## Background
Builders of minicomputer systems need a fixed hard disk storage drive that mounts in their racks and brings its own mains supply. It runs day and night in offices and plant rooms, and its operators are not technicians. We expect to sell 4,000 a year.

We make computer peripherals, with our own machine shop, clean room and electronics assembly. Regular suppliers cover forgings, castings of every kind, rubber, sheet metal, sintered parts, extrusions, plastics, springs, heat treatment, plating, painting and catalogue components.

## Goals
- Hold at least 300 MB. The controllers fix 20,160 bytes a track and 3,600 r/min.
- Move the heads across the whole data band in 40 ms or less, before settling.
- Reach full speed within 30 s of starting.
- Come through a mains failure at any moment with disks and heads unharmed.
- Let the operator start it, block writing, see a fault and set the drive's number from the front. Routine cleaning, twice a year, is done from the front without tools.
- Cost no more than $2,000 to make.

## Constraints
- Two drives stand side by side in the 450 mm opening of a 483 mm rack. Each is at most 266 mm high (six units) and 800 mm long, cords and cables apart.
- The rack carries each drive from below by four M4 screws, 390 mm apart lengthwise and 170 mm across.
- Mass: 25 kg at most.
- Mains: 100 to 240 V, with a detachable cord to IEC 60320.
- Controller cables are flat, at 2.54 mm pitch: a 60-way command cable that comes in and runs on to the next drive, and a 26-way data cable. Their connectors are polarised.
- Room air is dusty and up to 35 °C. It may leave the drive at most 15 °C warmer.
- Knocks on the cabinet of up to 5 g must not reach the recording parts as a hard blow.

# The design

## How many disks make 300 MB
I take standard ISO 7298 disks, 210 mm outside, 100 mm bore and 1.9 mm thick. A data band 18.8 mm wide holds 711 cylinders at 0.026 mm pitch. Seven arms reach 13 disk faces. One face carries the servo tracks, with a single head in the middle of the stack. The other twelve carry two data heads each: 24 × 711 × 20,160 bytes = 344 MB. Six disks with six arms would leave ten data faces and 287 MB, which is too little.

One head per face could cover the same tracks, but it would have to sweep 37.6 mm. The seek sum below then gives 47 ms instead of 33 ms. So each data face gets two heads, 22.5 mm apart, and the stroke is only 21.5 mm including the landing zone.

## Disks on edge in half a rack
Half the opening is 225 mm. A drum round 210 mm disks is 232 mm over its 4 mm walls, so disks lying flat don't fit. Stood on edge, the drum takes 232 mm of the 266 mm height, and the spindle runs across the drive. The motherboard and the control board stand in the space beside the module's lid.

The power supply hangs behind the rear panel, in the fan's jet. That keeps mains wiring out of the chassis and away from the read signals.

## Crossing the band in 40 ms
The carriage with its coil, arms and heads comes to about 0.34 kg by estimate. The voice coil has 224 turns of 53 mm mean diameter, or 37 m of wire. In a field of about 0.22 T it gives 8.2 N per ampere. At the 3 A limit the iron's own pull makes that 27 N outward and 20 N inward. Speeding up with one and braking with the other takes √(2 × 0.0188 × 0.34 × (1/27 + 1/20)) = 33 ms.

The coil is 28 mm long and the magnet 50 mm, so over the 21.5 mm stroke all but 0.5 mm of the coil stays inside the magnet. A long coil in a short magnet would need about 40 g more copper on the carriage, part of it always heating outside the field.

The carriage is die-cast A380 and runs in ball bushes on two hardened 10 mm rails, 100 mm apart. Rubber rings stop it at both ends. At the inner stop 2.4 mm remain between the arms' root and the disk rims.

The seven arms are one comb, milled from a 6061 block. Separate arms could be changed one at a time, but each would need its own seat and alignment, and the cost aim decides against them.

## A pack that hangs over its bearings
Two 6203 bearings sit 54 mm apart in one boss of the housing. The disk hub is a bell over that boss, so the upper bearing lies inside the stack. A wave washer preloads the pair.

A diaphragm clamp is screwed down 0.5 mm and presses the stack with an estimated 1.2 kN. The eight 0.03 mm tolerances of rings, hub and clamp spread this from 0.62 to 1.78 kN. Disks and rings weigh 1.1 kg, so a 5 g knock pulls with 54 N. Friction of 0.1 on the hub's face alone holds 62 N at the low end, but disks together 0.04 mm thin would use that up, so each stack must be measured and its last ring matched.

## Starting, stopping and losing the mains
The heads rest on the disks when the drive is off. Twenty-five heads at 0.1 N, friction 0.5 and a mean radius of 90 mm hold the spindle with 0.11 N m. The motor starts with 0.26 N m.

A solenoid's spring pushes a bolt in front of the parked carriage. If the mains fails, the spinning motor feeds the coil, which draws the carriage home. A bolt that drops early rides on a shelf of the carriage until it gets there.

## Clean air inside, room air outside
The module is a closed box. Its gaskets are 2 mm foam squeezed to 1.4 mm, where metal meets metal. A breather sits on the spindle's axis, where pressure is lowest, so leaks go outward.

Housing and lid are die cast in A380. Milling the housing from solid would start from a block of over 20 kg, which the cost aim rules out. Iron castings would add about 4 kg and use up the margin on 25 kg. Bearing seats, sealing rim and actuator seat are machined afterwards.

Room air enters round a pull-off insert in the front panel, through 10 mm of foam and 16 slots, and leaves through a 120 mm fan and the supply. At half the fan's free flow of 185 m³/h, 230 W warms the air by about 8 °C.

The module stands on four rubber mounts, 25 × 20 mm, and sways by an estimated 0.9 mm per g. Its rubber snubbers are 5.6 mm from the cover and touch first.

## A chassis without press tools
A dozen different sheet parts would need a dozen sets of press tools, written off over 4,000 drives a year. I have them laser cut instead, and bent where they need it. Deck, walls and bulkhead are 2 mm DC01 steel with self-clinching nuts, spot welded and then zinc plated. The cover is 1 mm painted steel with notches that drop over six screws.

Front panel and insert are moulded in flame-retardant ABS. The three buttons, with windows for lamps, and the address plug, which sets the drive's number, are polycarbonate. Supply, fan, motor, disks, heads, bearings and connectors are bought.

## Order of assembly
1. Clinch the fasteners into the single sheets, then weld and plate the chassis.
2. Fit amplifier and display boards, fan and supply.
3. In the clean room, fit spindle, hub, motor and disks to the housing, and balance the pack. Build the actuator on its own plate and slide it in from the rear onto two dowels, with a comb holding the heads apart. Close the module and write the servo tracks.
4. Lower the module onto its mounts.
5. Fit motherboard, top bracket, side boards and read/write board.
6. Fit buttons, front panel, filter and insert, then the cover.

## Check against the brief
- **Capacity:** met by count, 344 MB; the read channel and the track following are still to be tested.
- **Seek:** to be tested; 33 ms calculated, without the current's rise.
- **Run-up:** to be tested; about 16 s estimated from assumed motor constants.
- **Mains failure:** to be tested; the circuit that feeds the coil from the motor isn't in the model yet.
- **Operator's controls:** start, write block and number met in layout, with buttons and the address plug. Seeing a fault is not: the fault lamp and, behind the filter, a code display have places but must still be drawn.
- **Cleaning:** met; the insert pulls off by hand and frees the foam.
- **Cost:** not costed; parts, tools and labour must be added up against the $2,000. Laser-cut sheet, die castings, the one-piece comb and a catalogue supply serve it.
- **Width:** met; 217.5 mm over the cover screws, 435 mm for two in 450 mm.
- **Height:** met, 260 of 266 mm.
- **Length:** met, 710 of 800 mm from buttons to supply screws.
- **Rack screws:** met, four M4 nuts at 390 × 170 mm.
- **Mass:** to be weighed; estimate 22 kg.
- **Mains:** met, 100 to 240 V through a C14 inlet. The cord supplied has a North American plug; other countries need their own.
- **Controller cables:** met, two 60-pin headers and one 26-pin.
- **Air:** to be tested; about 8 °C calculated.
- **Knocks:** to be tested; a steady 5 g gives 4.5 mm of sway against 5.6 mm free. A pulse near the mounts' 60 ms period can reach 1.7 times that and strike the snubbers; the buyer must name its length, and the blow be worked out.
- **Day and night:** not shown; the life of bearing grease and fan must be worked out.

These weak spots stay open:
- Inward force is 20 N, short of the 25 N I set as the working load. The 40 ms needs only about 16 N, but the current limit or the magnet's field must rise.
- The heads are bonded to the comb, so one bad head costs the whole set; the costing must include that.
- The brush that earths the spindle wears and must be changed, by estimate after about eight years.

design.py (build123d, millimetres) builds the pieces and their assembly, and ends with product, the parts list, where each made piece names the folder of its shop programs. Its other words: bodies: what moves as one, the first standing still; joins: how the copies of a body hold; joints: a tree, each at 0 in the pose drawn; after: joints that move first; holds_by: the pair that keeps a setting, or hand, or load; stops: copies that meet at the end of a range; cables: drawn only; order: each copy with the way it comes from, and how far; show: about six seconds of the product at work; comes_out: pulls right out; yearly: how many are made in a year; spec: the ratings, loads, sizes and flows of such a product; tolerances: datums, sizes and fits that matter, by piece. Part 1 of 3:

FILE: design.py
"""Rack-size fixed disk drive with its supply on the rear panel. The front faces +x, the side boards -y."""
import math

from build123d import *


# Chassis
T, THIN, BOARD_T = 2, 1.5, 1.6  # chassis sheet, bracket sheet, circuit boards
DECK_L, DECK_W, DECK_H = 573, 212, 50
WALL_TOP, WALL_LIP, WELD_LAP = 259, 12, 18
BULKHEAD_X, BULKHEAD_Y, BULKHEAD_TOP = 135, (-78, 94), 238
BRIDGE_X, BRIDGE_Y, BRIDGE_W, BRIDGE_H, BRIDGE_T = (193, 538), 11, 30, 41, 3  # seats of the shock mounts
MOUNT_Y, MOUNT_D, MOUNT_H = (-55, 55), 25, 20
RACK_NUTS = [(x, y) for x in (90, 480) for y in (-85, 85)]  # for the rack's brackets or slides
COVER_T, COVER_H, COVER_LIP = 1, 221, 7
COVER_CORNER = 2.5  # each long corner is two bends of 45 degrees, so that the sides clear the brake's ram
COVER_LIFT = 500
COVER_SCREW_X = (16, 271, 534)
COVER_SCREW_Z, COVER_NOTCH_X = 44, 36
BRACKET_X, BRACKET_R, BRACKET_LIP = (72, 299), 98, (16, 10)
BRACKET_SCREWS = [(BULKHEAD_X + 12, y) for y in (-50, 60)]
STANDOFF, SHORT_STANDOFF, CASE_STANDOFF = 12, 6, (7.1, 4)  # self-clinching; the lengths include the sheet
MOTHER_Y = BULKHEAD_Y[0] + T - SHORT_STANDOFF  # the motherboard's back
CLINCH = {3: (4.2, 6.3, 1.5), 4: (5.4, 7.9, 2), 6: (8.7, 11, 4)}  # self-clinching nuts: hole, body, height
GROMMET, GROMMET_D, CHASSIS_EARTH = (22, 75), 16, (62, 66)  # on the rear panel
CABLE_SLOT_AT, CABLE_SLOT = (-40, 92), (92, 14)  # the flat cables pass with their sockets on, a finger does not
TIES = [(BULKHEAD_X + 11, z) for z in (66, 178)]

# Fan and supply: places on the end walls are (y, z)
FAN, FAN_S, FAN_T, FAN_BORE, FAN_HUB, GUARD_EYE = (-36, 193), 120, 38, 115.6, 54, 1.6
FAN_HOLES = [(u, v) for u in (-52.5, 52.5) for v in (-52.5, 52.5)]  # 120 fan: 105 square
CASE_W, CASE_Z, CASE_X, CASE_STEP = 210, (2, 259), (-98, THIN - CASE_STANDOFF[1]), (-67, 82)
CASE_SCREWS, RF_GASKET_T = [(-94, 30), (-94, 118), (94, 30), (94, 230)], 4  # the standoffs limit the gasket's squeeze
CASE_PILOTS = [(-94, 100), (94, 100)]  # the case hangs on two studs while its screws are started
UNIT, UNIT_SIZE = (-42, 185), (86, 130, 43)  # in the fan's jet
UNIT_HOLES = [(u, v) for u in (-32.4, 32.4) for v in (-57.8, 57.8)]  # 3 x 5 inch supply: holes 2.55 x 4.55 inch
INLET, INLET_CUT, EARTHS = (70, 50), (47.5, 27.5), [(64, 20), (34, 20)]  # IEC 60320 C14 with fuse and switch
INLET_TABS = {"live": [(-15.5, 7), (10.5, 4), (17.5, 4)], "neutral": [(-15.5, -7), (10.5, -4), (17.5, -4)], "earth": [(-11.5, 0)]}  # inlet, switch in, switch out
IO_PLATE, IO_HOLES = (-35, 43), [(u, v) for u in (-56, 56) for v in (-22, 22)]
PORTS = [(60, 16), (60, 0), (26, -16)]  # SMD interface A in, A out and B: pins at 2.54 pitch, height on the plate
PORT_W, PORT_EAR, PORT_KEY = 9, 3.5, 4.5  # IEC 60603-13, with its polarising slot
PLUG = (-152, -122, 13.5)

# Front panel: places are from its middle, heights from the front wall
PANEL_W, PANEL_H, PANEL_Z, PANEL_WALL, DRAFT = 217, 260, (2, 34), 3, 1
WELL_Y, WELL, WELL_FLOOR = -30, (104, 234, 10), 22
POCKET, FILTER_T = (58, 180), 10
INSERT, INSERT_WALL, INSERT_RIM = (84, 214), 2, 29
CLIP_V, CLIP_W, CLIP_T, BARB = (-60, 60), 6, 1.3, 0.5  # about 30 N pulls the insert off
PANEL_SCREWS = [(WELL_Y + u, v) for u in (-25, 25) for v in (-102, 102)]
KEY_Y, KEY_Z, KEY, KEY_GAP, KEY_DEPTH, KEY_WALL = 78, 192, (25, 20), 0.5, 12, 1.5
LENS_V, ADDRESS_V = (10, -10, -30), 30  # start, fault, write protect; address plug
KEY_FOOT = STANDOFF - T + BOARD_T  # the operator board's face, from which the keys are measured
KEY_TOP = PANEL_Z[1] + 3 - KEY_FOOT
SWITCH_W, SWITCH_H, STEM, STEM_TOP, KEY_TRAVEL, KEY_LATCHED = 8.5, 8.2, 3.3, 12.5, 2.5, 1.5
PIN_PITCH, PIN_W, SOCKET, SOCKET_Z = 2.54, 0.64, (12.7, 5.08, 8.5), 2.5  # the address is linked on a 2 x 5 socket in the plug
ADDRESS_PINS = 9  # pin 10 is left out and its contact blocked, which keys the plug

# Boards: size and screw holes about the middle
MOTHER_AT, MOTHER = (318, 138), (496, 216)
CONTROL_AT, CONTROL, CONTROL_HOLES = (441, 140), (234, 208), [(u, v) for u in (-109, 109) for v in (-78, 96)]
IO_AT, IO, IO_BOARD_HOLES = (128, 140), (116, 208), [(u, v) for u in (-50, 50) for v in (-78, 96)]
RW_AT, RW, RW_HOLES = (178, 8), (212, 180), [(u, v) for u in (-99, 99) for v in (-76, 76)]
AMP_AT, AMP, AMP_HOLES = (28, 125), (120, 210), [(u, v) for u in (-53, 53) for v in (-98, 0, 98)]
PREAMP_AT, PREAMP, PREAMP_T, PREAMP_HOLES = (1, -20.5), (70, 37), 0.8, [(0, -12.5), (0, 12.5)]  # on the carriage
DISPLAY_AT, DISPLAY, DISPLAY_HOLES = (WELL_Y, 209), (68, 38), [(-29, 0), (29, 0)]
OPERATOR, OPERATOR_HOLES = (36, 108), [(0, -49), (0, 49)]
MOTHER_SCREWS = {"bulkhead": [(BULKHEAD_X + 12, z) for z in (75, 205)], "angle": [(554, z) for z in (80, 200)], "bracket": [(x, 230) for x in (110, 280)]}
# Cable headers, about the middle of their boards
MOTHER_HEADERS = {"supply": (-205, -66), "fan": (-205, -48), "amp": (-200, 32), "rw": (-205, 68), "display": (215, 70), "operator": (215, 42)}
AMP_HEADERS = {"supply": (38, -94), "logic": (51, -58), "bus": (50, 50), "motor": (-50, -80), "module": (-52, 56), "hall": (-52, 80)}
LINKS, LINK_PINS = {"control": (538, 110), "io": (166, 95)}, {"control": 72, "io": 40}  # x and z of the headers by which the side boards plug into the motherboard
RW_HEADERS, PREAMP_HEADER = {"bus": (-70, 62), "heads": (68, -66)}, (21, -13)
IO_HEADERS = {"a": (45, 30), "b": (45, -42)}
DISPLAY_HEADER, OPERATOR_HEADER = (0, -13), (12, -12)

# Module: about the spindle, z from the housing's floor toward its cover
SPINDLE = (393, 60, 130)
DRUM_R, BOX_X, BOX_H, WALL, RIM_Z, LID_H = 116, -166, 186, 4, 97, 10
GASKET_T, SEAL_GAP, COLLAR_D = 2, 1.4, 7.6  # metal meets metal when the gaskets are squeezed by 30%
RIB_D, RIB_OUT, RIB_ANGLES, SHORT_RIB = 10, 2, (13, 58, 103), 85
DRUM_RIBS = [((DRUM_R + RIB_OUT) * math.cos(math.radians(a)), s * (DRUM_R + RIB_OUT) * math.sin(math.radians(a))) for a in RIB_ANGLES for s in (1, -1)]
RIBS = DRUM_RIBS + [(x, s * (BOX_H / 2 + RIB_OUT)) for x in (-70, -152) for s in (1, -1)]
# The inside and the motor side of the module
DISKS, DISK_D, DISK_BORE, DISK_T, DISK_PITCH, FIRST_DISK, RING_D = 7, 210, 100, 1.9, 10, 18, 106  # ISO 7298 disks; the height of the first one's middle
DISK_Z = FIRST_DISK - DISK_T / 2
STACK_TOP = DISK_Z + (DISKS - 1) * DISK_PITCH + DISK_T
CLAMP_T, CLAMP_RIM, CLAMP_SET, CLAMP_PAD = 2.5, 1, 0.5, 26  # a diaphragm: screwed down onto the hub's pad, its rim presses with 1.2 kN
CLAMP_TOP, PAD_Z = STACK_TOP + CLAMP_RIM + CLAMP_T, STACK_TOP + CLAMP_RIM - CLAMP_SET
CLAMP_HOLES = [tuple(p.position)[:2] for p in PolarLocations(21, 6)]
HUB_WEIGHTS, ROTOR_WEIGHTS = ([tuple(p.position)[:2] for p in PolarLocations(r, 6, 30)] for r in (38, 16.5))  # set screws balance the pack in two planes
BEARING_BORE, BEARING_D, BEARING_W, BEARING_Z, PRELOAD_GAP = 17, 40, 12, (-2, 52), 0.9  # 6203
BEARING_SEAT, SHOULDER_Z, SHOULDER_D, BOSS_Z, HUB_Z, HUB_TOP = BEARING_D + 0.02, BEARING_Z[1] + BEARING_W, 34, 67, 68, 86
STATOR_D, STATOR_Z, STATOR_RELIEF, ROTOR_BORE = 70, (-20, -10), 67.5, 40
ROTOR_Z, NUT_Z, SHAFT_END, KEYWAY_Z = (-22, BEARING_Z[0] - PRELOAD_GAP), -17.5, -30, -9.5
BALL_D, BALL_SEAT, BRUSH_D, BRUSH_T = 3, 2, 5, 1  # the ground spring's brush bears on a ball in the spindle's end
SHIELD_D, SHIELD_Z, SHIELD_HOLES, LEAF_ROOT, LEAF_T = 150, -33, [tuple(p.position)[:2] for p in PolarLocations(66, 3, 90)], 48, 0.3
LEAF_KNEE, BRUSH_Z = LEAF_ROOT - 12, SHAFT_END + BALL_SEAT - BALL_D - BRUSH_T - SHIELD_Z  # the brush's back, above the shield
LEAF_SLOPE = (BRUSH_Z - LEAF_T) / LEAF_KNEE
SNUBBERS = [tuple(p.position)[:2] for p in PolarLocations(68, 3, 30)]  # on the shield: in a hard knock they meet the cover first
HANDLE_X, HANDLE_BOSSES, HANDLE_TOP, HANDLE_T, BLIND = 128, [(0, 20), (0, 76)], 200, 3, 10.5
LATCH, LATCH_HOLES, LATCH_STROKE, LATCH_AXIS = (-129.75, 46.5), [(0, -7.5), (0, 7.5)], 10, 7.9
FEEDS, FEED_D = [(-105, 74), (-135, -45)], 14  # the heads' signals; coil and latch
BREATHER = (0, 0)  # on the axis, where the pressure is lowest, so that every leak goes outward
FILTER_AT, FILTER, FILTER_COLLAR = (-110, -77), (44, 16, 70), 12
LUGS, LUG_D, LUG_Z, LUG_HOLE = [(x, s * y) for x, y in ((112.5, 50), (-134, 100)) for s in (1, -1)], 19, (86, 91), 6.5  # the casting is clamped by these to be machined
# Actuator: x along the stack, z along the stroke from the parked carriage's face
ACTUATOR_AT, CARRIAGE_T, CARRIAGE_W, SHELF_L = (-133, 0, 50), 6, 30, 20
STROKE, SLIDER_W = 21.5, 2.2  # a landing zone, 711 cylinders on 18.8, then a guard band; the stops can give 2.3 before anything meets a disk
RAIL_Y, RAIL_D, BUSH_D, BUSH_L, STOP_T = (-50, 50), 10, 19, 29, 4
RAIL_SEAT, BUSH_SEAT = RAIL_D - 0.03, BUSH_D + 0.05
PLATE_Z, PLATE_T, PLATE, PLATE_X, WINDOW = -BUSH_L - STOP_T, 12, (102, 172), -3, (87, 132, 5)
GROOVE, GROOVE_W = (93, 140, 8), 4  # middle line and width of the gasket's groove
PLATE_PITCH, PLATE_THREAD = 38, 7.2
PLATE_HOLES = [(PLATE_X + k * PLATE_PITCH, v) for k in (-1, 0, 1) for v in (-77, 77)]
PLATE_DOWELS, DOWEL_DEPTH = [(PLATE_X + PLATE_PITCH / 2, v) for _, v in PLATE_HOLES[:2]], 8
DOWEL_FLOAT = 1  # of each pair, the first dowel locates in a round hole and the second in a slot that points at it and is this much longer than wide
BAR_FOOT, BAR_LEG, BAR_T, BAR_THREAD, BAR_HOLES = 35, 25, 3, 7.5, [(-30, 53), (30, 53)]
ARM_L, ARM_Y, ARM_T, ARM_BASE, ARM_FOOT, HEAD_Z = 56, (-1, 15), 3, 4, -35, (31.5, 54)  # the seven arms are one comb
ARM_X = [FIRST_DISK + (k + 0.5) * DISK_PITCH - ACTUATOR_AT[2] for k in range(DISKS)]
ARM_HOLES, ARM_DOWELS = [(x, y) for x in (-32, 29) for y in (3, 11)], [(-22, 7), (18, 7)]
HEAD_H = (DISK_PITCH - DISK_T - ARM_T) / 2
BOBBIN_D, BOBBIN_Z, BOBBIN_L, BOBBIN_FLOOR, BOBBIN_HOLES = 50, 1 - CARRIAGE_T, 79, 3, [(0, -17), (0, 17)]  # a recess in the carriage centres it
GATE_ROOM = 6  # a hole in the carriage clears the scar of the bobbin's gate
COIL_D, COIL_L = 55.2, 28  # four layers of 56 turns
YOKE_SEAT, YOKE_DEPTH, YOKE_L, MAGNET_D, POLE_D, POLE_SEAT = 80, 56, 70, 70, 46, 20

PITCH = {3: 0.5, 4: 0.7, 5: 0.8, 6: 1}
UP, DOWN = (Align.CENTER, Align.CENTER, Align.MIN), (Align.CENTER, Align.CENTER, Align.MAX)
CUT, FLIP = Mode.SUBTRACT, Rot(180, 0, 0)


def about(middle, points):
    return [(middle[0] + u, middle[1] + v) for u, v in points]


def level(z):
    return Plane.XY.offset(z)


def drill(plane, points, d, depth):
    """Holes that run down from the plane, or up if the depth is negative."""
    with Locations(plane), Locations(*points):
        Cylinder(d / 2, abs(depth), align=DOWN if depth > 0 else UP, mode=CUT)


def tap(plane, points, d, depth):
    """Blind threads, drilled three pitches deeper."""
    drill(plane, points, d, depth)
    drill(plane, points, round(d - PITCH[d], 1), depth + math.copysign(3 * PITCH[d], depth))


def block(x, y, z, mode=Mode.ADD):
    with Locations((sum(x) / 2, sum(y) / 2, sum(z) / 2)):
        Box(abs(x[1] - x[0]), abs(y[1] - y[0]), abs(z[1] - z[0]), mode=mode)


def peg(points, d, root, tip, draft=DRAFT, mode=Mode.ADD):
    """Round bosses or cores, d across at the root."""
    length = abs(tip - root)
    with Locations(*[Location((*p, root), (0 if tip > root else 180, 0, 0)) for p in points]):
        Cone(d / 2, d / 2 - length * math.tan(math.radians(draft)), length, align=UP, mode=mode)


def pad(points, size, root, tip, draft=DRAFT, mode=Mode.ADD):
    """Drafted pads or pockets; size is width, height and corner radius at the root."""
    with BuildSketch(level(root)) as outline, Locations(*points):
        RectangleRounded(*size)
    for face in outline.sketch.faces():
        extrude(face, amount=tip - root, taper=draft, mode=mode)


def floors(piece, z):
    return piece.faces().filter_by(Plane.XY).filter_by_position(Axis.Z, z - 0.01, z + 0.01).sort_by(SortBy.AREA)


def blend(piece, z, radius):
    fillet(floors(piece, z).edges(), radius)


def bent(axis, points, start, end, t=T, radius=1):
    """Sheet whose middle line runs through the points, seen along the axis; the inside radius is in thicknesses."""
    plane = {"X": Plane.YZ.offset(start), "Y": Plane.XZ.offset(-end), "Z": level(start)}[axis]
    line = [Vector(*p) for p in points]
    ways = [(b - a).normalized() for a, b in zip(line, line[1:])]
    mitres = [Vector(a.Y + b.Y, -a.X - b.X) * (t / 2 / (1 + a.dot(b))) for a, b in zip(ways[:1] + ways, ways + ways[-1:])]
    with BuildSketch(plane) as section:
        Polygon(*[p + m for p, m in zip(line, mitres)], *[p - m for p, m in zip(line, mitres)][::-1], align=None)
        for corner, before, after in zip(line[1:], ways, ways[1:]):
            for side, bend in ((1, radius * t), (-1, (radius + 1) * t)):
                fillet(section.vertices().sort_by_distance(corner + (after - before).normalized() * side * t / 2)[0], bend)
    extrude(section.sketch, amount=end - start, dir=plane.z_dir)


def turned(profile):
    """A round piece from (radius, z) corners; a third number is a chamfer."""
    with BuildPart() as piece:
        with BuildSketch(Plane.XZ) as section:
            Polygon(*[corner[:2] for corner in profile], align=None)
            for r, z, *edge in profile:
                if edge:
                    chamfer(section.vertices().sort_by_distance((r, z, 0))[0], edge[0])
        revolve(axis=Axis.Z)
    return piece.part


def ring(outer, bore, length, edge=()):
    return turned([(bore / 2, 0, *edge), (outer / 2, 0, *edge), (outer / 2, length, *edge), (bore / 2, length, *edge)])


# ---- Chassis. The upright walls lie in XY with x across the drive and y up.

def make_deck():
    side = (DECK_W - T) / 2
    with BuildPart() as deck:
        bent("X", [(-side, DECK_H), (-side, T / 2), (side, T / 2), (side, DECK_H)], 0, DECK_L)
        drill(Plane.XZ.offset(DECK_W / 2), [(x, COVER_SCREW_Z) for x in COVER_SCREW_X], CLINCH[3][0], DECK_W)
        drill(level(T), RACK_NUTS, CLINCH[4][0], T)
    return deck.part


def flanged_wall(left, right, top, side_top, lip, way):
    h = T / 2
    bent("Y", [(left + h, way * lip), (left + h, way * h), (right - h, way * h), (right - h, way * lip)], 3 * T + 1, side_top)
    bent("X", [(T + h, way * WELD_LAP), (T + h, way * h), (top - h, way * h), (top - h, way * lip)], left + 2 * T + 1, right - 2 * T - 1)


def make_rear_panel():
    with BuildPart() as panel:
        flanged_wall(T - DECK_W / 2, DECK_W / 2 - T, WALL_TOP, WALL_TOP - 2 * T - 1, WALL_LIP, 1)
        with BuildSketch():  # the fan's outlet keeps fingers out
            for v in range(5, 55, 9):
                length = math.floor(math.sqrt((FAN_BORE / 2 - 2) ** 2 - v ** 2)) - 2
                with Locations(FAN), GridLocations(length + 4, 2 * v, 2, 2):
                    SlotOverall(length, 6.5)
            with Locations(CABLE_SLOT_AT):
                SlotOverall(*CABLE_SLOT)
        extrude(amount=T, mode=CUT)
        drill(level(T), about(FAN, FAN_HOLES), CLINCH[4][0], T)
        drill(level(T), CASE_SCREWS + CASE_PILOTS, 4.5, T)
        drill(level(T), [GROMMET], GROMMET_D, T)
        drill(level(T), [CHASSIS_EARTH], 4, T)
    return panel.part


def make_front_wall():
    with BuildPart() as wall:
        flanged_wall(T - DECK_W / 2, DECK_W / 2 - T, WALL_TOP, WALL_TOP - 2 * T - 1, WALL_LIP, -1)
        with BuildSketch(), Locations((WELL_Y, 116)), GridLocations(0, 9, 1, 16):
            SlotOverall(52, 5)  # air inlet
        extrude(amount=-T, mode=CUT)
        pad([DISPLAY_AT], (40, 20, 2), 0, -T, 0, CUT)
        pad(about((KEY_Y, KEY_Z), [OPERATOR_HEADER]), (12, 30, 2), 0, -T, 0, CUT)
        drill(Plane.XY, about((0, PANEL_H / 2), PANEL_SCREWS), CLINCH[4][0], T)
        drill(Plane.XY, about(DISPLAY_AT, DISPLAY_HOLES) + about((KEY_Y, KEY_Z), OPERATOR_HOLES), 4.2, T)
    return wall.part


def make_bulkhead():
    with BuildPart() as wall:
        flanged_wall(*BULKHEAD_Y, BULKHEAD_TOP, BULKHEAD_TOP - 20, WELD_LAP, 1)
        pad([(-50, 125)], (32, 170, 6), 0, T, 0, CUT)  # air passage
        drill(level(T), about(AMP_AT, AMP_HOLES), 4.2, T)
        drill(Plane.YZ.offset(BULKHEAD_Y[0] + T), [(z, x - BULKHEAD_X) for x, z in MOTHER_SCREWS["bulkhead"]], CLINCH[3][0], T)
        drill(Plane.YZ.offset(BULKHEAD_Y[1]), [(z, x - BULKHEAD_X) for x, z in TIES], 4.8, T)
        drill(Plane.XZ.offset(T - BULKHEAD_TOP), [(y, x - BULKHEAD_X) for x, y in BRACKET_SCREWS], CLINCH[3][0], T)
    return wall.part


def make_board_angle():
    with BuildPart() as angle:
        bent("Z", [(-22, T / 2), (-T / 2, T / 2), (-T / 2, 15)], 65, 215)
        drill(Plane.XZ, [(x - DECK_L + T, z) for x, z in MOTHER_SCREWS["angle"]], CLINCH[3][0], T)
    return angle.part


def make_mount_bridge():
    leg, top, foot = MOUNT_Y[1] + 15, BRIDGE_H - BRIDGE_T / 2, T + BRIDGE_T / 2
    half = [(leg, top), (leg, foot), (leg + 16, foot)]
    with BuildPart() as bridge:
        bent("X", [(-y, z) for y, z in half[::-1]] + half, -BRIDGE_W / 2, BRIDGE_W / 2, BRIDGE_T)
        drill(level(BRIDGE_H), [(0, y) for y in MOUNT_Y], CLINCH[6][0], BRIDGE_T)
    return bridge.part


def make_top_cover():
    t, side, top, front = COVER_T, (DECK_W + COVER_T) / 2 + 0.1, WALL_TOP + COVER_T / 2, DECK_L + COVER_T
    low, flat = WALL_TOP + t - COVER_H, side - COVER_CORNER
    half = [(flat, top), (side, top - COVER_CORNER), (side, low)]
    with BuildPart() as cover:
        bent("X", [(-y, z) for y, z in half[::-1]] + half, 0, front - 2.5 * t, t)
        bent("Y", [(front - 10, top), (front, top), (front, top - COVER_LIP)], 2 * t - flat, flat - 2 * t, t)
        for s in (-1, 1):
            bent("Z", [(front - 10, s * side), (front, s * side), (front, s * (side - COVER_LIP))], low, top - COVER_LIP - 0.5, t)
        with BuildSketch(Plane.XZ):
            with Locations(*[(x, low) for x in COVER_SCREW_X]):
                SlotCenterToCenter(2 * (COVER_SCREW_Z - low), 4, 90)
            with Locations((COVER_NOTCH_X, low)):
                SlotCenterToCenter(14, 8, 90)
        extrude(amount=DECK_W, both=True, mode=CUT)
        drill(Plane.XZ, [(COVER_SCREW_X[-1] - 16, low + 10)], 6, DECK_W)
    return cover.part


def make_top_bracket():
    h, left = THIN / 2, BULKHEAD_Y[0] + T - THIN
    with BuildPart() as bracket:
        bent("X", [(left + h, THIN - BRACKET_LIP[0]), (left + h, h), (BRACKET_R - h, h), (BRACKET_R - h, THIN - BRACKET_LIP[1])], *BRACKET_X, THIN)
        drill(level(THIN), about(RW_AT, RW_HOLES), 4.2, THIN)
        drill(level(THIN), BRACKET_SCREWS, 3.4, THIN)
        pad(about(RW_AT, [(u, -v) for u, v in RW_HEADERS.values()]), (44, 14, 3), 0, THIN, 0, CUT)  # under the headers
        pad([(SPINDLE[0] + LUGS[2][0], SPINDLE[1] - LUG_Z[1])], (32, 28, 6), 0, THIN, 0, CUT)  # over the module's lug
        drill(Plane.XZ.offset(-left), [(x, z - BULKHEAD_TOP) for x, z in MOTHER_SCREWS["bracket"]], CLINCH[3][0], THIN)
    return bracket.part

def make_supply_case():
    (back, front), (low, top), (step_x, step_z), h = CASE_X, CASE_Z, CASE_STEP, THIN / 2
    side, root, edge = CASE_W / 2 - h, back + 2 * THIN, front + 0.6  # top and bottom reach further, toward the rear panel's bends
    half = [(side, back + h), (side, front - h), (side - 17, front - h)]
    with BuildPart() as shell:
        bent("X", [(top - h, edge), (top - h, back + h), (step_z + h, back + h), (step_z + h, step_x + h), (low + h, step_x + h), (low + h, edge)], 1 - side, side - 1, THIN)
        for s in (-1, 1):  # corner reliefs
            block((s * (side - 3), s * side), (low, top), (back, root + 1), CUT)
            block((s * (side - 19), s * side), (low, top), (front - 3, edge), CUT)
    with BuildPart() as case:
        bent("Y", [(-y, x) for y, x in half[::-1]] + half, low, top, THIN)
        block((-CASE_W, CASE_W), (low, step_z), (back, step_x), CUT)
        for z in (step_z, top):
            block((-CASE_W, CASE_W), (z - 4, z + 4), (back, root + 1), CUT)
        add(shell.part)
        upper, lower = level(back + THIN), level(step_x + THIN)
        with BuildSketch(upper), Locations((52, 172)), GridLocations(0, 9, 1, 16):
            SlotOverall(76, 5)  # air outlet
        extrude(amount=-THIN, mode=CUT)
        drill(upper, about(UNIT, UNIT_HOLES), 3.4, THIN)
        pad([IO_PLATE], (102, 48, 2), step_x, step_x + THIN, 0, CUT)
        pad([INLET], (*INLET_CUT, 1), step_x, step_x + THIN, 0, CUT)
        drill(lower, about(IO_PLATE, IO_HOLES), CLINCH[3][0], THIN)
        drill(lower, EARTHS, 4, THIN)
        drill(level(front), CASE_SCREWS, CASE_STANDOFF[0], THIN)
        drill(level(front), CASE_PILOTS, 4, THIN)
        drill(level(front), about(FAN, FAN_HOLES)[:2], 10, THIN)  # clear of the fan's nuts
    return case.part


def make_rf_gasket():
    with BuildPart() as gasket:
        pad([(0, sum(CASE_Z) / 2)], (CASE_W - 2, CASE_Z[1] - CASE_Z[0], 3), -RF_GASKET_T, 0, 0)
        pad([(0, sum(CASE_Z) / 2)], (CASE_W - 36, CASE_Z[1] - CASE_Z[0] - 14, 3), -RF_GASKET_T, 0, 0, CUT)
        drill(Plane.XY, CASE_SCREWS + CASE_PILOTS, 7.5, RF_GASKET_T)
        drill(Plane.XY, about(FAN, FAN_HOLES)[:2], 10, RF_GASKET_T)
    return gasket.part


def port_length(pins):
    return round(pins * PIN_PITCH / 2 + 8)


def port_ears(pins, v=0):
    return [(s * (port_length(pins) / 2 + PORT_EAR + 1), v) for s in (-1, 1)]


def make_io_plate():
    with BuildPart() as plate:
        pad([(0, 0)], (124, 62, 3), 0, THIN, 0)
        drill(level(THIN), IO_HOLES, 3.4, THIN)
        for pins, v in PORTS:
            pad([(0, v)], (port_length(pins) + 0.6, PORT_W + 0.6, 0.8), 0, THIN, 0, CUT)
            drill(level(THIN), port_ears(pins, v), 3.4, THIN)
    return plate.part


# ---- Front

def make_front_panel():
    (rim, face), w, well = PANEL_Z, PANEL_WALL, [(WELL_Y, 0)]
    with BuildPart() as panel:
        pad([(0, 0)], (PANEL_W, PANEL_H, 3), rim, face)
        fillet(panel.edges().group_by(Axis.Z)[-1], 1)
        pad([(0, 0)], (PANEL_W - 2 * w, PANEL_H - 2 * w, 1.5), rim, face - w, mode=CUT)
        pad(well, (WELL[0] + 2 * w, WELL[1] + 2 * w, WELL[2] + w), face - w, WELL_FLOOR - w)
        pad(well, (POCKET[0] + 5, POCKET[1] + 5, 4.5), WELL_FLOOR - w, 0)
        peg(PANEL_SCREWS, 14, WELL_FLOOR - w, 0)
        pad(well, WELL, face, WELL_FLOOR, mode=CUT)
        blend(panel, face - w, 0.8)
        blend(panel, WELL_FLOOR, 1)
        pad(well, (*POCKET, 2), WELL_FLOOR, 0, mode=CUT)
        peg(PANEL_SCREWS, 9.6, WELL_FLOOR, w, mode=CUT)
        drill(level(w), PANEL_SCREWS, 4.5, w)
        pad([(WELL_Y + s * (INSERT[0] / 2 - 1.5), v) for s in (-1, 1) for v in CLIP_V], (3.8, CLIP_W + 1, 0.5), WELL_FLOOR, WELL_FLOOR - w, 0, CUT)
        pad([(KEY_Y, KEY_Z - PANEL_H / 2)], (KEY[0], 4 * KEY[1], 0.8), face, face - w, 0, CUT)
    return panel.part


def make_filter_insert():
    face, w, edge, catch = PANEL_Z[1], INSERT_WALL, INSERT[0] / 2, WELL_FLOOR - PANEL_WALL
    with BuildPart() as insert:
        pad([(0, 0)], (*INSERT, 2.5), INSERT_RIM, face)
        fillet(insert.edges().group_by(Axis.Z)[-1], 0.8)
        pad([(0, 0)], (INSERT[0] - 2 * w, INSERT[1] - 2 * w, 1), INSERT_RIM, face - w, mode=CUT)
        blend(insert, face - w, 0.6)
        with BuildSketch(*[Plane.XZ.offset(v) for v in CLIP_V]):  # clips, ramped both ways
            Polygon((edge - CLIP_T, INSERT_RIM), (edge - CLIP_T + 0.2, catch - 4), (edge - 0.1, catch - 4), (edge + 0.4 + BARB, catch - BARB), (edge + 0.2, catch + 0.2), (edge, INSERT_RIM), align=None)
            mirror(about=Plane.YZ)
        extrude(amount=CLIP_W / 2, both=True)
        peg([(u, v) for u in (-35, 35) for v in (-85, 0, 85)], 3, face - w, WELL_FLOOR)  # feet
        peg([(0, v) for v in (-60, 0, 60)], 3.2, face - w, FILTER_T, 0.7)  # these trap the filter
    return insert.part


def make_air_filter():
    with BuildPart() as foam:
        pad([(0, 0)], (POCKET[0] - 1, POCKET[1] - 1, 2), 0, FILTER_T, 0)
    return foam.part


def key_cap(cap):
    w, h = KEY[0] - 2 * KEY_GAP, KEY[1] - 2 * KEY_GAP
    pad([(0, 0)], (w, h, 1.5), KEY_TOP - KEY_DEPTH, KEY_TOP)
    pad([(0, 0)], (w - 2 * KEY_WALL, h - 2 * KEY_WALL, 0.6), KEY_TOP - KEY_DEPTH, KEY_TOP - KEY_WALL, mode=CUT)
    blend(cap, KEY_TOP - KEY_WALL, 0.4)


def make_lens():
    with BuildPart() as lens:
        key_cap(lens)
        for s in (-1, 1):  # ears that keep it behind the panel
            pad([(s * (KEY[0] / 2 - 0.2), 0)], (2.6, 1.6, 0.4), KEY_TOP - KEY_DEPTH, PANEL_Z[1] - PANEL_WALL - KEY_FOOT - 0.5)
        pad([(0, 5.5)], (10, 2.5, 0.5), KEY_TOP, KEY_TOP - 0.3, 0, CUT)  # lamp window
        peg([(0, 0)], 6.6, KEY_TOP - KEY_WALL, STEM_TOP - 1.6)
        block(*[(0.04 - STEM / 2, STEM / 2 - 0.04)] * 2, (0, STEM_TOP), CUT)
        peg([(0, 0)], 2.6, STEM_TOP, KEY_TOP - KEY_WALL, mode=CUT)
    return lens.part


def make_address_plug():
    with BuildPart() as plug:
        key_cap(plug)
        (length, width, height), mouth = SOCKET, SOCKET_Z + 3
        pad([(0, 0)], (length + 3, width + 3, 1), KEY_TOP - KEY_WALL, mouth, 0.5)
        pad([(0, 0)], (length + 0.4, width + 0.4, 0.3), mouth, SOCKET_Z + height, 0.5, CUT)
        pad([(0, 0)], (length, width - 0.8, 0.3), SOCKET_Z + height, KEY_TOP - KEY_WALL, 0.5, CUT)  # room for the links
    return plug.part


def board(size, holes, seats=(), t=BOARD_T):
    with BuildPart() as laminate:
        Box(*size, t, align=UP)
        drill(level(t), holes, 3.2, t)
        if seats:
            drill(level(t), seats, 4.2, t)
    return laminate.part


SPACERS = about(CONTROL_AT, CONTROL_HOLES) + about(IO_AT, IO_BOARD_HOLES)


def make_motherboard():
    corner = (-MOTHER_AT[0], -MOTHER_AT[1])
    return board(MOTHER, about(corner, sum(MOTHER_SCREWS.values(), [])), about(corner, SPACERS))


def make_control_board():
    return board(CONTROL, CONTROL_HOLES)


def make_io_board():
    return board(IO, IO_BOARD_HOLES)


def make_read_write_board():
    return board(RW, RW_HOLES)


def make_amplifier_board():
    return board(AMP, AMP_HOLES)


def make_preamp_board():
    return board(PREAMP, PREAMP_HOLES, t=PREAMP_T)


def make_display_board():
    return board(DISPLAY, DISPLAY_HOLES)


def make_operator_board():
    return board(OPERATOR, OPERATOR_HOLES)


# ---- Module

ACTUATOR = Plane(ACTUATOR_AT, x_dir=(0, 0, 1), z_dir=(1, 0, 0))
REAR_FACE = Plane(ACTUATOR.from_local_coords((0, 0, PLATE_Z)), x_dir=(0, 0, 1), z_dir=(-1, 0, 0))
STOCK = 0.5  # on the machined faces of castings


def keyhole(inset=0):
    """Outline of drum and actuator box."""
    with BuildSketch() as outline:
        Circle(DRUM_R - inset)
        with Locations((BOX_X + inset, 0)):
            RectangleRounded(-BOX_X - 20, BOX_H - 2 * inset, 7 - inset, align=(Align.MIN, Align.CENTER))
    return outline.sketch


def rear_cores():
    """The actuator's window, the holes of its screws and dowels, and pockets between them."""
    with BuildPart() as cores:
        pad([(PLATE_X, 0)], WINDOW, STOCK, -10, 2)
        peg(PLATE_HOLES + PLATE_DOWELS, 3.2, STOCK, -PLATE_THREAD - 2, 1.5)
        pad([(u - PLATE_PITCH / 2, v) for u, v in PLATE_HOLES[:4]], (PLATE_PITCH - 10, 4.5, 2), STOCK, -PLATE_THREAD - 2, 2)
        pad([(u + s * PLATE_PITCH / 4, v) for u, v in PLATE_DOWELS for s in (-1, 1)], (PLATE_PITCH / 2 - 10, 4.5, 2), STOCK, -PLATE_THREAD - 2, 2)
    return REAR_FACE * cores.part


def housing_casting():
    top = RIM_Z + STOCK
    with BuildPart() as tub:
        extrude(level(top) * keyhole(), amount=-top - WALL, taper=DRAFT)
        block((BOX_X - STOCK, BOX_X + 4), (9 - BOX_H / 2, BOX_H / 2 - 9), (-WALL, top))  # flat seat of the actuator plate
        for rib in RIBS:  # the ribs lean with the wall
            foot = RIM_Z - SHORT_RIB if rib in DRUM_RIBS[-2:] else 2 - WALL
            lean = Vector(rib if rib in DRUM_RIBS else (0, rib[1])).normalized() * (top - foot) * math.tan(math.radians(DRAFT / 2))
            loft([Face(Wire.make_circle(RIB_D / 2, Plane((*rib, top)))), Face(Wire.make_circle(RIB_D / 2 - 1.1, Plane(Vector(*rib, foot) - lean)))])
        peg(LUGS, LUG_D, top, LUG_Z[0], 2)
        peg(LUGS, LUG_D - 5.5, top, LUG_Z[1], 2, CUT)
        peg(LUGS, LUG_HOLE, LUG_Z[1], LUG_Z[0], 2, CUT)
        with Locations(Plane.YZ.offset(DRUM_R - 3)), Locations(*HANDLE_BOSSES):
            Cone(6, 5.5, HANDLE_X - DRUM_R + 3, align=UP)
        with Locations(Plane.YZ.offset(HANDLE_X)), Locations(*HANDLE_BOSSES):
            Cone(1.6, 1.95, BLIND, align=DOWN, mode=CUT)
        extrude(level(top) * keyhole(WALL), amount=-top, taper=DRAFT, mode=CUT)
        peg([(0, 0)], BEARING_D + 11, 0, BOSS_Z)
        blend(tub, 0, 1.5)
        pad([FILTER_AT], (FILTER[0] + 6, FILTER[1] + 6, 3), 0, FILTER_COLLAR)
        pad([FILTER_AT], (FILTER[0] + 0.8, FILTER[1] + 0.8, 0.5), FILTER_COLLAR, 0, mode=CUT)
        pad([(BOX_X + 7, y) for _, y in PLATE_HOLES[:2]], (13, 10, 2), 0, top, 0.5)  # these keep the plate's threads blind
        add(rear_cores(), mode=CUT)
        peg([(0, 0)], STATOR_D + 9, -WALL, STATOR_Z[0] - 2, 1.5)
        peg(SHIELD_HOLES, 10, -WALL, SHIELD_Z, 1.5)
        with BuildSketch(level(-WALL)) as webs, PolarLocations(73, 6, 30):
            Rectangle(72, 3.5)
        for web in webs.sketch.faces():
            extrude(web, amount=-10, taper=2)
        peg([(0, 0)], STATOR_RELIEF + 1.2, STATOR_Z[0] - 2, -WALL, 2, CUT)
        motor_well, outside = floors(tub, -WALL)
        fillet([edge for wire in [motor_well.outer_wire(), *outside.inner_wires()] for edge in wire.edges()], 1)
        peg([(0, 0)], BEARING_D - 0.6, -WALL, SHOULDER_Z - STOCK, mode=CUT)
        peg([(0, 0)], SHOULDER_D, BOSS_Z, SHOULDER_Z - STOCK, mode=CUT)
    return tub.part


def make_housing():
    with BuildPart() as housing:
        add(housing_casting())
        split(bisect_by=level(RIM_Z), keep=Keep.BOTTOM)
        split(bisect_by=REAR_FACE, keep=Keep.BOTTOM)
        drill(level(SHOULDER_Z), [(0, 0)], BEARING_SEAT, SHOULDER_Z + WALL)
        drill(level(STATOR_Z[1]), [(0, 0)], STATOR_D + 0.05, 20)
        tap(level(RIM_Z), RIBS, 4, BLIND)
        tap(level(SHIELD_Z), SHIELD_HOLES, 4, -BLIND)
        tap(Plane.YZ.offset(HANDLE_X), HANDLE_BOSSES, 5, BLIND)
        tap(REAR_FACE, PLATE_HOLES, 4, PLATE_THREAD)
        drill(REAR_FACE, PLATE_DOWELS, 4, DOWEL_DEPTH)
        drill(REAR_FACE, PLATE_DOWELS, 3.8, DOWEL_DEPTH + 1.5)
        drill(Plane.XY, about(LATCH, LATCH_HOLES), 3.4, WALL)
        drill(Plane.XY, FEEDS, FEED_D, WALL)
    return housing.part


def lid_casting():
    with BuildPart() as lid:
        extrude(keyhole(), amount=LID_H, taper=2)
        peg(RIBS, RIB_D, 0, LID_H, 2)
        peg(RIBS, COLLAR_D, 0, -SEAL_GAP, 3)
        extrude(keyhole(WALL + 1.5), amount=LID_H - 3, taper=3, mode=CUT)
        blend(lid, LID_H - 3, 1)
        peg(RIBS, 4.9, LID_H, -SEAL_GAP, mode=CUT)
    return lid.part


def make_module_cover():
    with BuildPart() as lid:
        add(lid_casting())
        drill(level(LID_H), [BREATHER], 2, 3)
    return lid.part


def make_cover_gasket():
    with BuildPart() as gasket:
        with BuildSketch():
            add(keyhole())
            add(keyhole(WALL + 1.5), mode=CUT)
        extrude(amount=GASKET_T)
        drill(level(GASKET_T), RIBS, COLLAR_D + 0.4, GASKET_T)
    return gasket.part


def make_motor_shield():
    vents = [p.position for r, count in ((14, 6), (26, 12), (38, 18), (57, 27)) for p in PolarLocations(r, count, 180 / count)]
    with BuildPart() as shield:
        Cylinder(SHIELD_D / 2, THIN, align=DOWN)
        drill(Plane.XY, vents, 8, THIN)
        drill(Plane.XY, SHIELD_HOLES, 4.5, THIN)
        drill(Plane.XY, [(LEAF_ROOT, 0)], CLINCH[3][0], THIN)
    return shield.part


def make_ground_spring():
    t, knee, tip = LEAF_T, LEAF_KNEE, -4
    rise = LEAF_SLOPE * (knee - tip)
    with BuildPart() as leaf:
        bent("Y", [(LEAF_ROOT + 5, t / 2), (knee, t / 2), (tip, t / 2 + rise)], -4, 4, t, 10)
        drill(level(t), [(LEAF_ROOT, 0)], 3.4, t)
    return leaf.part


def make_handle():
    t, foot, seat = HANDLE_T, BRIDGE_X[1] - SPINDLE[0] - HANDLE_X, BRIDGE_H + MOUNT_H
    with BuildPart() as handle:
        bent("Y", [(t / 2, HANDLE_TOP), (t / 2, seat + t / 2), (foot + 12, seat + t / 2)], MOUNT_Y[0] - 12, MOUNT_Y[1] + 12, t)
        fillet(handle.edges().filter_by(Axis.X).group_by(Axis.Z)[-1], 10)
        with BuildSketch(Plane.YZ), Locations((0, HANDLE_TOP - 24)):
            SlotOverall(100, 24)
        extrude(amount=t, mode=CUT)
        drill(Plane.YZ.offset(t), [(SPINDLE[1] - z - BRIDGE_Y, SPINDLE[2]) for _, z in HANDLE_BOSSES], 5.5, t)
        drill(level(seat + t), [(foot, y) for y in MOUNT_Y], 6.6, t)
    return handle.part


BAR_X = SPINDLE[0] + ACTUATOR_AT[0] + PLATE_Z - PLATE_T
BAR_L = 2 * MOUNT_Y[1] + MOUNT_D
BAR_SCREWS = [(SPINDLE[1] - ACTUATOR_AT[2] - u - BRIDGE_Y, SPINDLE[2] - v - BRIDGE_H - MOUNT_H) for u, v in BAR_HOLES]


def make_retaining_bar():
    with BuildPart() as bar:
        block((-BAR_FOOT, 0), (-BAR_L / 2, BAR_L / 2), (0, BAR_T))
        block((-BAR_T, 0), (-BAR_L / 2, BAR_L / 2), (0, BAR_LEG))
        drill(Plane.YZ, BAR_SCREWS, 5.5, BAR_T)
        drill(level(BAR_T), [(BRIDGE_X[0] - BAR_X, y) for y in MOUNT_Y], 6.6, BAR_T)
    return bar.part


# ---- Spindle

JOURNALS = [(BEARING_BORE - 0.03, ROTOR_Z[1], BEARING_Z[1] - 2), (BEARING_BORE + 0.01, BEARING_Z[1] - 2, SHOULDER_Z), (15.04, HUB_Z, HUB_TOP)]  # ground: d, from, to
HUB = [(44, DISK_Z - 5, 0.5), (RING_D / 2, DISK_Z - 5, 0.5), (RING_D / 2, DISK_Z), (DISK_BORE / 2 - 0.05, DISK_Z), (DISK_BORE / 2 - 0.05, STACK_TOP - CLAMP_SET, 0.3),
       (CLAMP_PAD, STACK_TOP - CLAMP_SET), (CLAMP_PAD, PAD_Z), (14.96, PAD_Z), (14.96, HUB_TOP, 0.5), (7.5, HUB_TOP), (7.5, HUB_Z), (44, HUB_Z)]
ROTOR_HUB = [(6, NUT_Z), (13, NUT_Z), (13, ROTOR_Z[0]), (ROTOR_BORE / 2 - 0.02, ROTOR_Z[0], 0.5), (ROTOR_BORE / 2 - 0.02, STATOR_Z[1] + 2), (22, STATOR_Z[1] + 2), (22, -WALL - 1), (12, -WALL - 1), (12, ROTOR_Z[1]), (6, ROTOR_Z[1])]
KEYWAY_W, KEYWAY_L, KEYWAY_FLOOR, KEYWAY_TOP = 4, 10, 3.5, 7.8  # DIN 6885 key 4 x 4 x 10 on a 12 shaft


def spindle_blank(stock=0):
    slip, tight, hub = (d / 2 + stock for d, *_ in JOURNALS)
    seats = [(tight, ROTOR_Z[1], 0.4)] if stock else [(slip, ROTOR_Z[1], 0.3), (slip, JOURNALS[0][2]), (tight, JOURNALS[1][1])]
    return turned([(0, SHAFT_END), (5, SHAFT_END, 0.8), (5, NUT_Z + 2), (5.99, NUT_Z + 2, 0.3), (5.99, ROTOR_Z[1]), *seats,
                   (tight, SHOULDER_Z), (11.5, SHOULDER_Z), (11.5, HUB_Z), (hub, HUB_Z), (hub, HUB_TOP, 0.5 + stock), (0, HUB_TOP)])

def make_spindle():
    with BuildPart() as shaft:
        add(spindle_blank())
        drill(level(SHAFT_END), [(0, 0)], BALL_D - 0.05, -BALL_SEAT)
        with BuildSketch(Plane.YZ.offset(KEYWAY_FLOOR)), Locations((0, KEYWAY_Z)):
            SlotOverall(KEYWAY_L, KEYWAY_W, 90)
        extrude(amount=4, mode=CUT)
    return shaft.part


def make_disk_hub():
    with BuildPart() as hub:
        add(turned(HUB))
        drill(level(PAD_Z), CLAMP_HOLES + HUB_WEIGHTS, 4, PAD_Z - HUB_Z)
    return hub.part


def make_rotor_hub():
    with BuildPart() as hub:
        add(turned(ROTOR_HUB))
        block((0, KEYWAY_TOP), (-KEYWAY_W / 2, KEYWAY_W / 2), ROTOR_Z, CUT)
        tap(level(ROTOR_Z[0]), ROTOR_WEIGHTS, 4, -BLIND)
    return hub.part


def make_bearing_sleeve():
    return ring(BEARING_SEAT - 0.06, 34, BEARING_Z[1] - BEARING_Z[0] - BEARING_W, [0.5])


def make_spacer_ring():
    return ring(RING_D, DISK_BORE, DISK_PITCH - DISK_T, [0.5])


def clamp_blank():
    top, land = CLAMP_RIM + CLAMP_T, (RING_D + DISK_BORE) / 4
    return turned([(15, CLAMP_RIM, 0.5), (land, CLAMP_RIM), (land, 0), (RING_D / 2, 0), (RING_D / 2, top, 0.5), (15, top, 0.5)])


def make_disk_clamp():
    with BuildPart() as clamp:
        add(clamp_blank())
        drill(level(CLAMP_RIM), CLAMP_HOLES + HUB_WEIGHTS, 4.5, -CLAMP_T)
    return clamp.part


# ---- Actuator

RAIL_AT = [(0, y) for y in RAIL_Y]
RAIL_L, RAIL_THREAD = STROKE + STOP_T - PLATE_Z + PLATE_T, 11
CARRIAGE_TAPS = BOBBIN_HOLES + about(PREAMP_AT, PREAMP_HOLES)
BOBBIN_SEAT = BOBBIN_D + 0.2


def carriage_casting():
    with BuildPart() as carriage:
        pad([(-4, 0)], (82, CARRIAGE_W, 3), STOCK, -CARRIAGE_T, 2)  # its long end is the latch's lug
        pad([(-40.5, 4 - CARRIAGE_W / 2)], (9, 8, 3), STOCK, -SHELF_L, 2)  # a bolt that drops early rides on this shelf until the carriage is home
        pad([(0, 0)], (22, 2 * RAIL_Y[1], 3), STOCK, -CARRIAGE_T, 2)
        peg(RAIL_AT, BUSH_D + 8, STOCK, -BUSH_L)
        peg(RAIL_AT, BUSH_D - 0.6, STOCK, -BUSH_L, 1.2, CUT)
    return carriage.part


def make_carriage():
    with BuildPart() as carriage:
        add(carriage_casting())
        split(bisect_by=Plane.XY, keep=Keep.BOTTOM)
        drill(Plane.XY, RAIL_AT, BUSH_SEAT, BUSH_L)
        drill(Plane.XY, CARRIAGE_TAPS + ARM_DOWELS, 3, CARRIAGE_T)
        drill(Plane.XY, ARM_HOLES, 3.4, CARRIAGE_T)
        drill(Plane.XY, [(0, 0)], GATE_ROOM, CARRIAGE_T)
        drill(level(BOBBIN_Z), [(0, 0)], BOBBIN_SEAT, CARRIAGE_T + BOBBIN_Z)
    return carriage.part


def comb_outline():
    first, last, gap = ARM_X[0] - ARM_T / 2, ARM_X[-1] + ARM_T / 2, DISK_PITCH - ARM_T
    with BuildSketch(Plane.XZ) as comb:
        Polygon((ARM_FOOT, 0), (last, 0), (last, ARM_L), (first, ARM_L), (first, ARM_BASE), (ARM_FOOT, ARM_BASE), align=None)
        fillet(comb.vertices().sort_by_distance((first, ARM_BASE, 0))[0], gap / 2)
        with Locations(*[(x + DISK_PITCH / 2, ARM_BASE + ARM_L) for x in ARM_X[:-1]]):
            SlotOverall(2 * ARM_L, gap, 90, mode=CUT)
    return comb.sketch


def make_head_arm():
    with BuildPart() as arm:
        extrude(Pos(0, ARM_Y[1]) * comb_outline(), amount=ARM_Y[1] - ARM_Y[0], dir=(0, -1, 0))
        drill(Plane.XY, ARM_HOLES + ARM_DOWELS[:1], 3, -2 * ARM_BASE)
        with BuildSketch(), Locations(ARM_DOWELS[1]):
            SlotCenterToCenter(DOWEL_FLOAT, 3)
        extrude(amount=2 * ARM_BASE, mode=CUT)
    return arm.part


BOBBIN_MOUTH = BOBBIN_D + 2 * BOBBIN_L * math.tan(math.radians(0.5))


def make_bobbin():
    with BuildPart() as bobbin:
        peg([(0, 0)], BOBBIN_MOUTH, -BOBBIN_L, 0, 0.5)
        peg([(0, 0)], BOBBIN_MOUTH - 2.6, -BOBBIN_L, -BOBBIN_FLOOR, 0.5, CUT)
        blend(bobbin, -BOBBIN_FLOOR, 1)
        drill(Plane.XY, BOBBIN_HOLES, 3.4, BOBBIN_FLOOR)
    return bobbin.part


def seal_band(width):
    with BuildSketch() as band, Locations((PLATE_X, 0)):
        RectangleRounded(GROOVE[0] + width, GROOVE[1] + width, GROOVE[2] + width / 2)
        RectangleRounded(GROOVE[0] - width, GROOVE[1] - width, GROOVE[2] - width / 2, mode=CUT)
    return band.sketch


def make_actuator_plate():
    with BuildPart() as plate:
        block((PLATE_X - PLATE[0] / 2, PLATE_X + PLATE[0] / 2), (-PLATE[1] / 2, PLATE[1] / 2), (-PLATE_T, 0))
        drill(Plane.XY, [(0, 0)], YOKE_SEAT, PLATE_T)
        drill(Plane.XY, RAIL_AT, RAIL_SEAT, PLATE_T)
        drill(Plane.XY, PLATE_HOLES, 4.5, PLATE_T)
        drill(Plane.XY, PLATE_DOWELS[:1], 4, PLATE_T)
        drill(Plane.XY, PLATE_DOWELS[1:], 3.8, PLATE_T)
        with BuildSketch(), Locations(PLATE_DOWELS[1]):
            SlotCenterToCenter(DOWEL_FLOAT, 4, 90)
        extrude(amount=-DOWEL_DEPTH - 1, mode=CUT)
        extrude(seal_band(GROOVE_W), amount=-SEAL_GAP, mode=CUT)
        tap(level(-PLATE_T), BAR_HOLES, 5, -BAR_THREAD)
    return plate.part


def make_plate_gasket():
    with BuildPart() as gasket:
        extrude(seal_band(GROOVE_W - 0.8), amount=GASKET_T)
    return gasket.part


def make_yoke():
    seat, outer, bore = YOKE_SEAT / 2 + 0.04, YOKE_SEAT / 2 + 2.5, MAGNET_D / 2 + 0.1
    return turned([(bore, 0, 0.5), (seat, 0, 0.5), (seat, -PLATE_T), (outer, -PLATE_T), (outer, -YOKE_L, 1), (POLE_SEAT / 2, -YOKE_L), (POLE_SEAT / 2, -YOKE_DEPTH), (bore, -YOKE_DEPTH)])


def make_pole():
    return turned([(0, 0), (POLE_D / 2, 0, 1), (POLE_D / 2, -YOKE_DEPTH), (POLE_SEAT / 2 - 0.04, -YOKE_DEPTH), (POLE_SEAT / 2 - 0.04, -YOKE_L, 0.5), (0, -YOKE_L)])


def rail_blank(stock=0):
    return turned([(0, 0), (RAIL_D / 2 + stock, 0, 0.5 + stock), (RAIL_D / 2 + stock, -RAIL_L, 0.5 + stock), (0, -RAIL_L)])


def make_rail():
    with BuildPart() as rail:
        add(rail_blank())
        tap(Plane.XY, [(0, 0)], 5, RAIL_THREAD)
    return rail.part


def make_crash_stop():
    return ring(18, RAIL_D - 0.3, STOP_T)


# ---- Bought parts

HEADS = {"ISO7045": {3: (5.6, 2.4), 4: (8, 3.1)}, "ISO7380": {3: (5.7, 1.65)}, "ISO4762": {3: (5.5, 3), 4: (7, 4), 5: (8.5, 5), 6: (10, 6)}}


def make_screw(standard, d, length):
    across, high = HEADS[standard][d]
    with BuildPart() as screw:
        Cylinder(across / 2, high, align=UP)
        fillet(screw.edges().group_by(Axis.Z)[-1], high * (0.1 if standard == "ISO4762" else 0.55))
        Cylinder(d / 2, length, align=DOWN)
        with BuildSketch(level(high)):
            if standard == "ISO7045":
                Rectangle(d, d / 5)
                Rectangle(d / 5, d)
            else:
                RegularPolygon(0.4 * d, 6, major_radius=False)
        extrude(amount=-high / 2, mode=CUT)
    return screw.part


def make_nut(d, flats, high):
    with BuildPart() as nut:
        with BuildSketch():
            RegularPolygon(flats / 2, 6, major_radius=False)
            Circle(d / 2, mode=CUT)
        extrude(amount=high)
    return nut.part


def shouldered(bore, shank, depth, body, high):
    return turned([(bore / 2, -depth), (shank / 2, -depth), (shank / 2, 0), (body / 2, 0), (body / 2, high), (bore / 2, high)])


def make_clinch_nut(d):
    shank, body, high = CLINCH[d]
    return shouldered(d, shank, 0.9, body, high)


def make_lock_nut():
    with BuildPart() as nut:
        add(make_nut(10, 16, 8.4))
        add(Pos(0, 0, 8.4) * ring(15, 10, 3))
    return nut.part


def make_shock_mount():
    return turned([(0, -18), (3, -18), (3, 0), (MOUNT_D / 2, 0), (MOUNT_D / 2, MOUNT_H), (3, MOUNT_H), (3, MOUNT_H - 6), (0, MOUNT_H - 6)])


def make_grommet():
    r, lip = GROMMET_D / 2, 2.2
    return turned([(r - 2, -lip), (r + 2, -lip, 0.8), (r + 2, 0), (r, 0), (r, T), (r + 2, T), (r + 2, T + lip, 0.8), (r - 2, T + lip)])


def make_edge_trim():
    with BuildPart() as trim:
        for grow, low, high, mode in ((5, -1, 0, Mode.ADD), (0, 0, T, Mode.ADD), (5, T, T + 1, Mode.ADD), (-4, -1, T + 1, CUT)):
            with BuildSketch(level(low)):
                SlotOverall(CABLE_SLOT[0] + grow, CABLE_SLOT[1] + grow)
            extrude(amount=high - low, mode=mode)
    return trim.part


def make_feed_through():
    return turned([(0, -8), (10, -8), (10, 0), (FEED_D / 2 - 0.03, 0), (FEED_D / 2 - 0.03, 9), (0, 9)])


def make_cable_tie():
    with BuildPart() as tie:
        add(turned([(0, -T - 4), (1.2, -T - 4), (2.9, -T), (2.3, -T), (2.3, 0), (4, 0), (4, 1), (0, 1)]))
        with Locations(Location((0, 0, 5.5), (0, 90, 0))):
            Cylinder(5, 2.5)
            Cylinder(4, 2.5, mode=CUT)
    return tie.part


def make_fan_frame():
    with BuildPart() as frame:
        pad([(0, 0)], (FAN_S, FAN_S, 3), 0, FAN_T, 0)
        with Locations((0, 0, FAN_T / 2)):
            Torus(104, 26, mode=CUT)  # scooped corners
        drill(level(FAN_T), [(0, 0)], FAN_BORE, FAN_T)
        drill(level(FAN_T), FAN_HOLES, 4.3, FAN_T)
        Cylinder(FAN_HUB / 2, 4.5, align=UP)
        with PolarLocations(0, 2, angular_range=180):
            Box(FAN_BORE + 2, 4.5, 4.5, align=UP)
    return frame.part


def make_fan_rotor():
    with BuildPart() as rotor:
        with Locations((0, 0, 21)):
            with PolarLocations(40, 5):
                Box(32, 40, 1.5, rotation=(40, 0, 0))
            Cylinder(FAN_BORE / 2 - 1.5, 32, mode=Mode.INTERSECT)
            Cylinder(FAN_HUB / 2, 32.4)
    return rotor.part


def make_finger_guard():
    with BuildPart() as guard:
        with PolarLocations(38, 4, 45):
            Box(67, 1.6, 1.6, align=UP)
        with Locations(*FAN_HOLES):
            Cylinder(4, GUARD_EYE, align=UP)
        drill(level(GUARD_EYE), FAN_HOLES, 4.5, GUARD_EYE)
        with Locations((0, 0, 2)):
            for r in range(6, 58, 8):
                Torus(r, 0.8)
    return guard.part


def make_supply_unit():
    with BuildPart() as unit:
        Box(*UNIT_SIZE, align=UP)
        with Locations((0, 10, UNIT_SIZE[2])), GridLocations(0, 10, 1, 10):
            Box(60, 4, 2, mode=CUT)
        drill(Plane.XY, UNIT_HOLES, 3, -4)
    return unit.part


def make_inlet():
    with BuildPart() as inlet:
        pad([(0, 0)], (51.5, 31, 2), 0, 3, 0)
        pad([(0, 0)], (INLET_CUT[0] - 0.2, INLET_CUT[1] - 0.2, 1.2), 0, -24, 0)
        for s in (-1, 1):  # snaps
            block((-5, 5), (0, s * (INLET_CUT[1] / 2 + 0.5)), (-THIN - 3, -THIN))
        block((-21.5, -5.5), (-12, 12), (-14, 3), CUT)
        block((8, 20), (-9, 9), (3, 6))  # rocker
        with Locations(level(-24)), Locations(*sum(INLET_TABS.values(), [])):
            Box(4.8, 0.8, 8, align=DOWN)
    return inlet.part


def make_cord_connector():
    with BuildPart() as connector:
        block((-8.02, 8.02), (-12, 12), (-14, 3))
        pad([(0, 0)], (20, 28, 5), 3, 36, 5)
    return connector.part
